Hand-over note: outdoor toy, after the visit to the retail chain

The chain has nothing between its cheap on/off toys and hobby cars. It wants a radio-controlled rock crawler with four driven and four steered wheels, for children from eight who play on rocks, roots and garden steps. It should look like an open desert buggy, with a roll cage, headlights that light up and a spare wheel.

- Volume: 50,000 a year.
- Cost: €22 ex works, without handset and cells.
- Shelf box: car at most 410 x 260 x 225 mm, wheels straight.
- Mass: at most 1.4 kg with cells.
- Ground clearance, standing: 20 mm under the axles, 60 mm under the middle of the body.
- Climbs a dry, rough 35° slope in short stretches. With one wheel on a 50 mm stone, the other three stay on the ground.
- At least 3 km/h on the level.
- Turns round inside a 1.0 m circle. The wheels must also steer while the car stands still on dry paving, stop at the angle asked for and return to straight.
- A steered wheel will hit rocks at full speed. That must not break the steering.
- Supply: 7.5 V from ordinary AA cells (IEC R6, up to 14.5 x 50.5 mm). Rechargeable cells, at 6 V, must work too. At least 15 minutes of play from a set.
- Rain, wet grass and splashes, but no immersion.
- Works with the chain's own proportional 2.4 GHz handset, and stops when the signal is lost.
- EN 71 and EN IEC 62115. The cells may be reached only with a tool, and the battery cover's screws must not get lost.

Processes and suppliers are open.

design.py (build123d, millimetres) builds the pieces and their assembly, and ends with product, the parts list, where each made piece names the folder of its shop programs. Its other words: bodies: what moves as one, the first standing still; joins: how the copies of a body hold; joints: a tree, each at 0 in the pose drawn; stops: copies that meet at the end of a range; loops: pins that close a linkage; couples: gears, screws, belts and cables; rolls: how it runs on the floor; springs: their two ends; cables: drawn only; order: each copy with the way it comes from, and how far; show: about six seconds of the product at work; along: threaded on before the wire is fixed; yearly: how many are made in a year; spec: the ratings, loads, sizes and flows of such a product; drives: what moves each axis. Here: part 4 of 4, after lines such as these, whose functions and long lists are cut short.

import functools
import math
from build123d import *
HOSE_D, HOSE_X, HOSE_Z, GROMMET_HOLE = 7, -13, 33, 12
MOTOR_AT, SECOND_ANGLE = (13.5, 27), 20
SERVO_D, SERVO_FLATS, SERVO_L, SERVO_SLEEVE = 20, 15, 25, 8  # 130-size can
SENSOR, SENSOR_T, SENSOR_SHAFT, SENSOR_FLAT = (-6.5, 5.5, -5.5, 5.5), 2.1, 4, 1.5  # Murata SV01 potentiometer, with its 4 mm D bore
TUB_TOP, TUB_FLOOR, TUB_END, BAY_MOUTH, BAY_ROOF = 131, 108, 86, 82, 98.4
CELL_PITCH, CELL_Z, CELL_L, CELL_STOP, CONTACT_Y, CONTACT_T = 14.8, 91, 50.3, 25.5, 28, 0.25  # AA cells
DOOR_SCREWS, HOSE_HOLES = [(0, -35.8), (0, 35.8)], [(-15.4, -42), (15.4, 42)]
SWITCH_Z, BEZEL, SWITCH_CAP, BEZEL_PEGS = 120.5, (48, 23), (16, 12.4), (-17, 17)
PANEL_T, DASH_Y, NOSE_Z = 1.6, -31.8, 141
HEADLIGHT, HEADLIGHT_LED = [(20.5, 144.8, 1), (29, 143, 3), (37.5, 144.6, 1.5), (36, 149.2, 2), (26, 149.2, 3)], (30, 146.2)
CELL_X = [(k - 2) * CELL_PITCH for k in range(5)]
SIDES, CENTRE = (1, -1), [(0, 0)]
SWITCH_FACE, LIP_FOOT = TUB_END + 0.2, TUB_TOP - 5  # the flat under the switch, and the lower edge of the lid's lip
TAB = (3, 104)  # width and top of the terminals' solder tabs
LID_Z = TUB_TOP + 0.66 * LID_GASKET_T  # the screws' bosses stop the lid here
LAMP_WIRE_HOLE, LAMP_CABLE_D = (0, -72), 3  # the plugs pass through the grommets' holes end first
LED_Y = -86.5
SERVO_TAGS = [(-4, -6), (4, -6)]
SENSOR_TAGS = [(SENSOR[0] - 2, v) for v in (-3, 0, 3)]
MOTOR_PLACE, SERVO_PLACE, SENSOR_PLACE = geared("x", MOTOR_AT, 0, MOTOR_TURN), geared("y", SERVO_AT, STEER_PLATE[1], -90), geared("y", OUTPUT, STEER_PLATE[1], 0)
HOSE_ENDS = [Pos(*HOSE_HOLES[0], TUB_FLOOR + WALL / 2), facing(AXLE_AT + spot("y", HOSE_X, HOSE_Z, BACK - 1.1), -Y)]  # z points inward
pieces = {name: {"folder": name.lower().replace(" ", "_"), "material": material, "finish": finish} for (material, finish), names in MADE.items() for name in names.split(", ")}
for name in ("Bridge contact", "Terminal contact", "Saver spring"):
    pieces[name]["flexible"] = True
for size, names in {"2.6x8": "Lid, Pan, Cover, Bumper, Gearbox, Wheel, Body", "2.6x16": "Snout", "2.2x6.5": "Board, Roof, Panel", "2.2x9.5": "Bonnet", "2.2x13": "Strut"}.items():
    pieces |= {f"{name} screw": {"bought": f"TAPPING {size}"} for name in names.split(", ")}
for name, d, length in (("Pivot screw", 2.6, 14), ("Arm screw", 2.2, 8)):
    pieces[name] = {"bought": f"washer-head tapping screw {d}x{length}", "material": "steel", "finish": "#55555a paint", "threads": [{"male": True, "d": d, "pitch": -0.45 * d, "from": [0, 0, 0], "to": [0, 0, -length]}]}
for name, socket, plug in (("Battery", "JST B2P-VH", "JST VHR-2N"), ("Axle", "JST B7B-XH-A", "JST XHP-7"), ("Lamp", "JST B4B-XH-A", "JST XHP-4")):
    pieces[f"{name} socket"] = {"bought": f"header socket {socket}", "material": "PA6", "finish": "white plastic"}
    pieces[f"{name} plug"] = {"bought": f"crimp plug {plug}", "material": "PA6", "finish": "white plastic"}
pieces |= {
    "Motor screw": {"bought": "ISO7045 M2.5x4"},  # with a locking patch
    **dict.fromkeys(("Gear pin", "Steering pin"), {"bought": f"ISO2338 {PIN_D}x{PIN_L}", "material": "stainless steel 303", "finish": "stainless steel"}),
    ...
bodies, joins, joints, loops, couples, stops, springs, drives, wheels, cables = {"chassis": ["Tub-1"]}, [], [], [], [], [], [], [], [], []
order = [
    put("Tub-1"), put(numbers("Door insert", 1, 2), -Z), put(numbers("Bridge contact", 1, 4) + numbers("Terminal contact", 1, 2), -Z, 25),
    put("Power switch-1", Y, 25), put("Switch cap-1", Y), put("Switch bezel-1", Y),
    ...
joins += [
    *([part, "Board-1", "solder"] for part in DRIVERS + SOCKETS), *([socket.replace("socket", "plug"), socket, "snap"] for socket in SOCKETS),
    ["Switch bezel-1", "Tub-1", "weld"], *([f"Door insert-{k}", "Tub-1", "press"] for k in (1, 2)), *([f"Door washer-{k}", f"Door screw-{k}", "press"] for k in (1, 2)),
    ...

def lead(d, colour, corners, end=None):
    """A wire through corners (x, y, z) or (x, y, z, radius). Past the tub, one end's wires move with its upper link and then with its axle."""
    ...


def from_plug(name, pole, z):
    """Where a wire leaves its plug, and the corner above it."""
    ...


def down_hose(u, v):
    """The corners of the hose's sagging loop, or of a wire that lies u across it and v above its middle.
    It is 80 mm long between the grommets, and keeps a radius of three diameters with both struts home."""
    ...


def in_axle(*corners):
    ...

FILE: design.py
def to_axle(end, pole, d, colour, u, v, *corners):
    """One of the seven wires of a hose, from its plug to the corners of its way in the axle."""
    x, y = HOSE_HOLES[0]
    lead(d, f"{colour} plastic", [*from_plug("front", pole, WIRE_TOP), (x + u, y - v, WIRE_TOP), *down_hose(u, v), *in_axle(*corners)], end)


# Electrics
# Cell rail: five AA cells in series, 7.5 V (6 V if rechargeable), 2 A running and 6 A at most. Plus terminal, red lead, 6 A power switch, red lead, battery plug J1,
#   resettable fuse F1, MOSFET Q1 against reversed cells; the black lead returns from J1 to the minus terminal. The switch cuts all drives, and so does loss of the radio signal.
#   With both axles stalled, fresh alkaline cells sag to 3.7 V. The bridges work down to 1.65 V; the controller reads the rail, and cuts their duty back at 3.5 V.
# 3.3 V rail: low-dropout regulator U1, 30 mA, for the 2.4 GHz receiver A1, the controller U2 and both angle sensors.
# Drive motors, 1 A running: U3 (front) and U5 (rear), each two bridges in parallel for 3 A, limited to 2.67 A by its shunt. Poles 1 and 2 of the 3 A plugs J2 and J3,
#   red and black 0.34 mm2 wires in the hose. The controller reads both shunts and stops a jammed axle after 2 s; the resettable fuses F2 and F3 back it up.
# Steering motors: the two bridges of U4, each limited to 0.51 A and 1.4 W by its shunt. Poles 3 and 4, blue and yellow 0.14 mm2 wires in the hose.
#   They run only until the angle that is asked for is reached, or for 2 s against an obstacle. Straight ahead is such an angle, and is trimmed at the transmitter.
# Angle sensors: poles 5 (3.3 V, orange), 6 (wiper, to an analogue input of U2, green) and 7 (ground, brown), 0.08 mm2 wires in the hose.
# Headlights, 14 mA each: resistors R1 and R2, plug J4, two white and two grey wires in a jacket through the lid. There are no brakes or fans.
HOSE_R, HOSE_RISE, HOSE_END, WIRE_TOP = 22, 15, 5.4, TUB_TOP - 2.4
for end in ("front", "rear"):
    tub_end, axle_end = ((place * Pos(0, 0, HOSE_END)).position for place in HOSE_ENDS)
    lead(HOSE_D, "black rubber", [tub_end, *down_hose(0, 0), axle_end], end)
    for pole, s, colour in ((0, -1, "red"), (1, 1, "black")):
        u, v, y = 0.8 * s - 0.4, 1.4, MOTOR_AT[0] - 9.25 * s
        to_axle(end, pole, 1.4, colour, u, v, (HOSE_X + u, 26.4, HOSE_Z + v), (-20 + 3 * s, 21.5 - 1.5 * s, 40 + 1.2 * s), (-33.3, y, 39.5), (-33.3, y, MOTOR_AT[1] + 1.45))
    for pole, k, colour in ((2, 0, "blue"), (3, 1, "yellow")):
        u, v, y, tag = 1.2 * k - 0.6, -1.3, 29.4 + 1.3 * k, (SERVO_PLACE * Pos(*SERVO_TAGS[k], -SERVO_L - 3)).position
        to_axle(end, pole, 1.1, colour, u, v, (HOSE_X + u, 25.6, HOSE_Z + v), (2, 26 + 1.2 * k, 35.5), (tag.X, y, 35.5), (tag.X, y, tag.Z), tag)
    for pole, k, colour in ((4, 0, "orange"), (5, 1, "green"), (6, 2, "brown")):
        u, tag = k - 0.4, (SENSOR_PLACE * Pos(*SENSOR_TAGS[k], -SENSOR_T)).position
        to_axle(end, pole, 0.9, colour, u, 0, (HOSE_X + u, 25.6, HOSE_Z), (0, 24.6, 36.6 + k), (tag.X, 22, tag.Z), tag)
TAB_AT = [(s * CELL_X[4], s * (CONTACT_Y - CONTACT_T / 2)) for s in SIDES]
lead(1.5, "red plastic", [(*TAB_AT[0], TAB[1]), (*TAB_AT[0], 115), (14, TAB_AT[0][1], 115), (2.55, 52, SWITCH_Z), (2.55, SWITCH_FACE - 17, SWITCH_Z)])
lead(1.5, "red plastic", [*from_plug("battery", 1, WIRE_TOP), (19, 20, WIRE_TOP), (13, 28, 123), (-2.55, 44, SWITCH_Z), (-2.55, SWITCH_FACE - 17, SWITCH_Z)])
lead(1.5, "black plastic", [*from_plug("battery", 0, WIRE_TOP), (29, -14, WIRE_TOP), (27, TAB_AT[1][1] + 1.5, 119), (-20, TAB_AT[1][1], 115), (*TAB_AT[1], 115), (*TAB_AT[1], TAB[1])])
lead(LAMP_CABLE_D, "black rubber", [(*LAMP_WIRE_HOLE, LID_Z - 2.6), (*LAMP_WIRE_HOLE, NOSE_Z)])
for pole, (s, leg) in enumerate((s, leg) for s in SIDES for leg in SIDES):
    (x, y), (across, z) = (LAMP_WIRE_HOLE[0] + 0.6 * s, LAMP_WIRE_HOLE[1] + 0.6 * leg), (s * (HEADLIGHT_LED[0] + 1.25 * leg), HEADLIGHT_LED[1])
    lead(0.9, "white plastic" if leg > 0 else "grey plastic", [*from_plug("lamps", pole, WIRE_TOP - 2), (x, y, WIRE_TOP - 2), (x, y, z), (across, LED_Y + 9.4 + 0.6 * leg, z), (across, LED_Y + 5, z)])


def lifted(high, low):
    return {"front left strut": high, "front right strut": low, "rear right strut": high, "rear left strut": low, "front saver": 0, "rear saver": 0}


product = {
    "name": "Radio-controlled toy rock crawler, four-wheel drive and four-wheel steering",
    "yearly": 50000,
    "pieces": pieces,
    "bodies": bodies,
    "joins": joins,
    "joints": joints,
    "loops": loops,
    "couples": couples,
    "stops": stops,
    "springs": springs,
    "drives": drives,
    "rolls": {"along": [0, -1, 0], "wheels": wheels},
    "cables": cables,
    "order": order,
    "show": [
        {"light": True, "seconds": 0.4},
        {"move": {"roll": 200, **lifted(0, 0)}, "seconds": 1.2},
        {"move": {"roll": 300, "front steering": 18, "rear steering": 18, **lifted(0, 0)}, "seconds": 1},
        {"move": {"roll": 400, "front steering": -18, "rear steering": 18, **lifted(0, 0)}, "seconds": 1},
        {"move": {"roll": 500, "front steering": 0, "rear steering": 0, **lifted(15, 7)}, "seconds": 1.2},
        {"move": {"roll": 600, **lifted(0, 0)}, "seconds": 1.2},
    ],
    "spec": {"grams": 1150, "volts": 7.5, "use": "toy, outdoor, wet"},
}
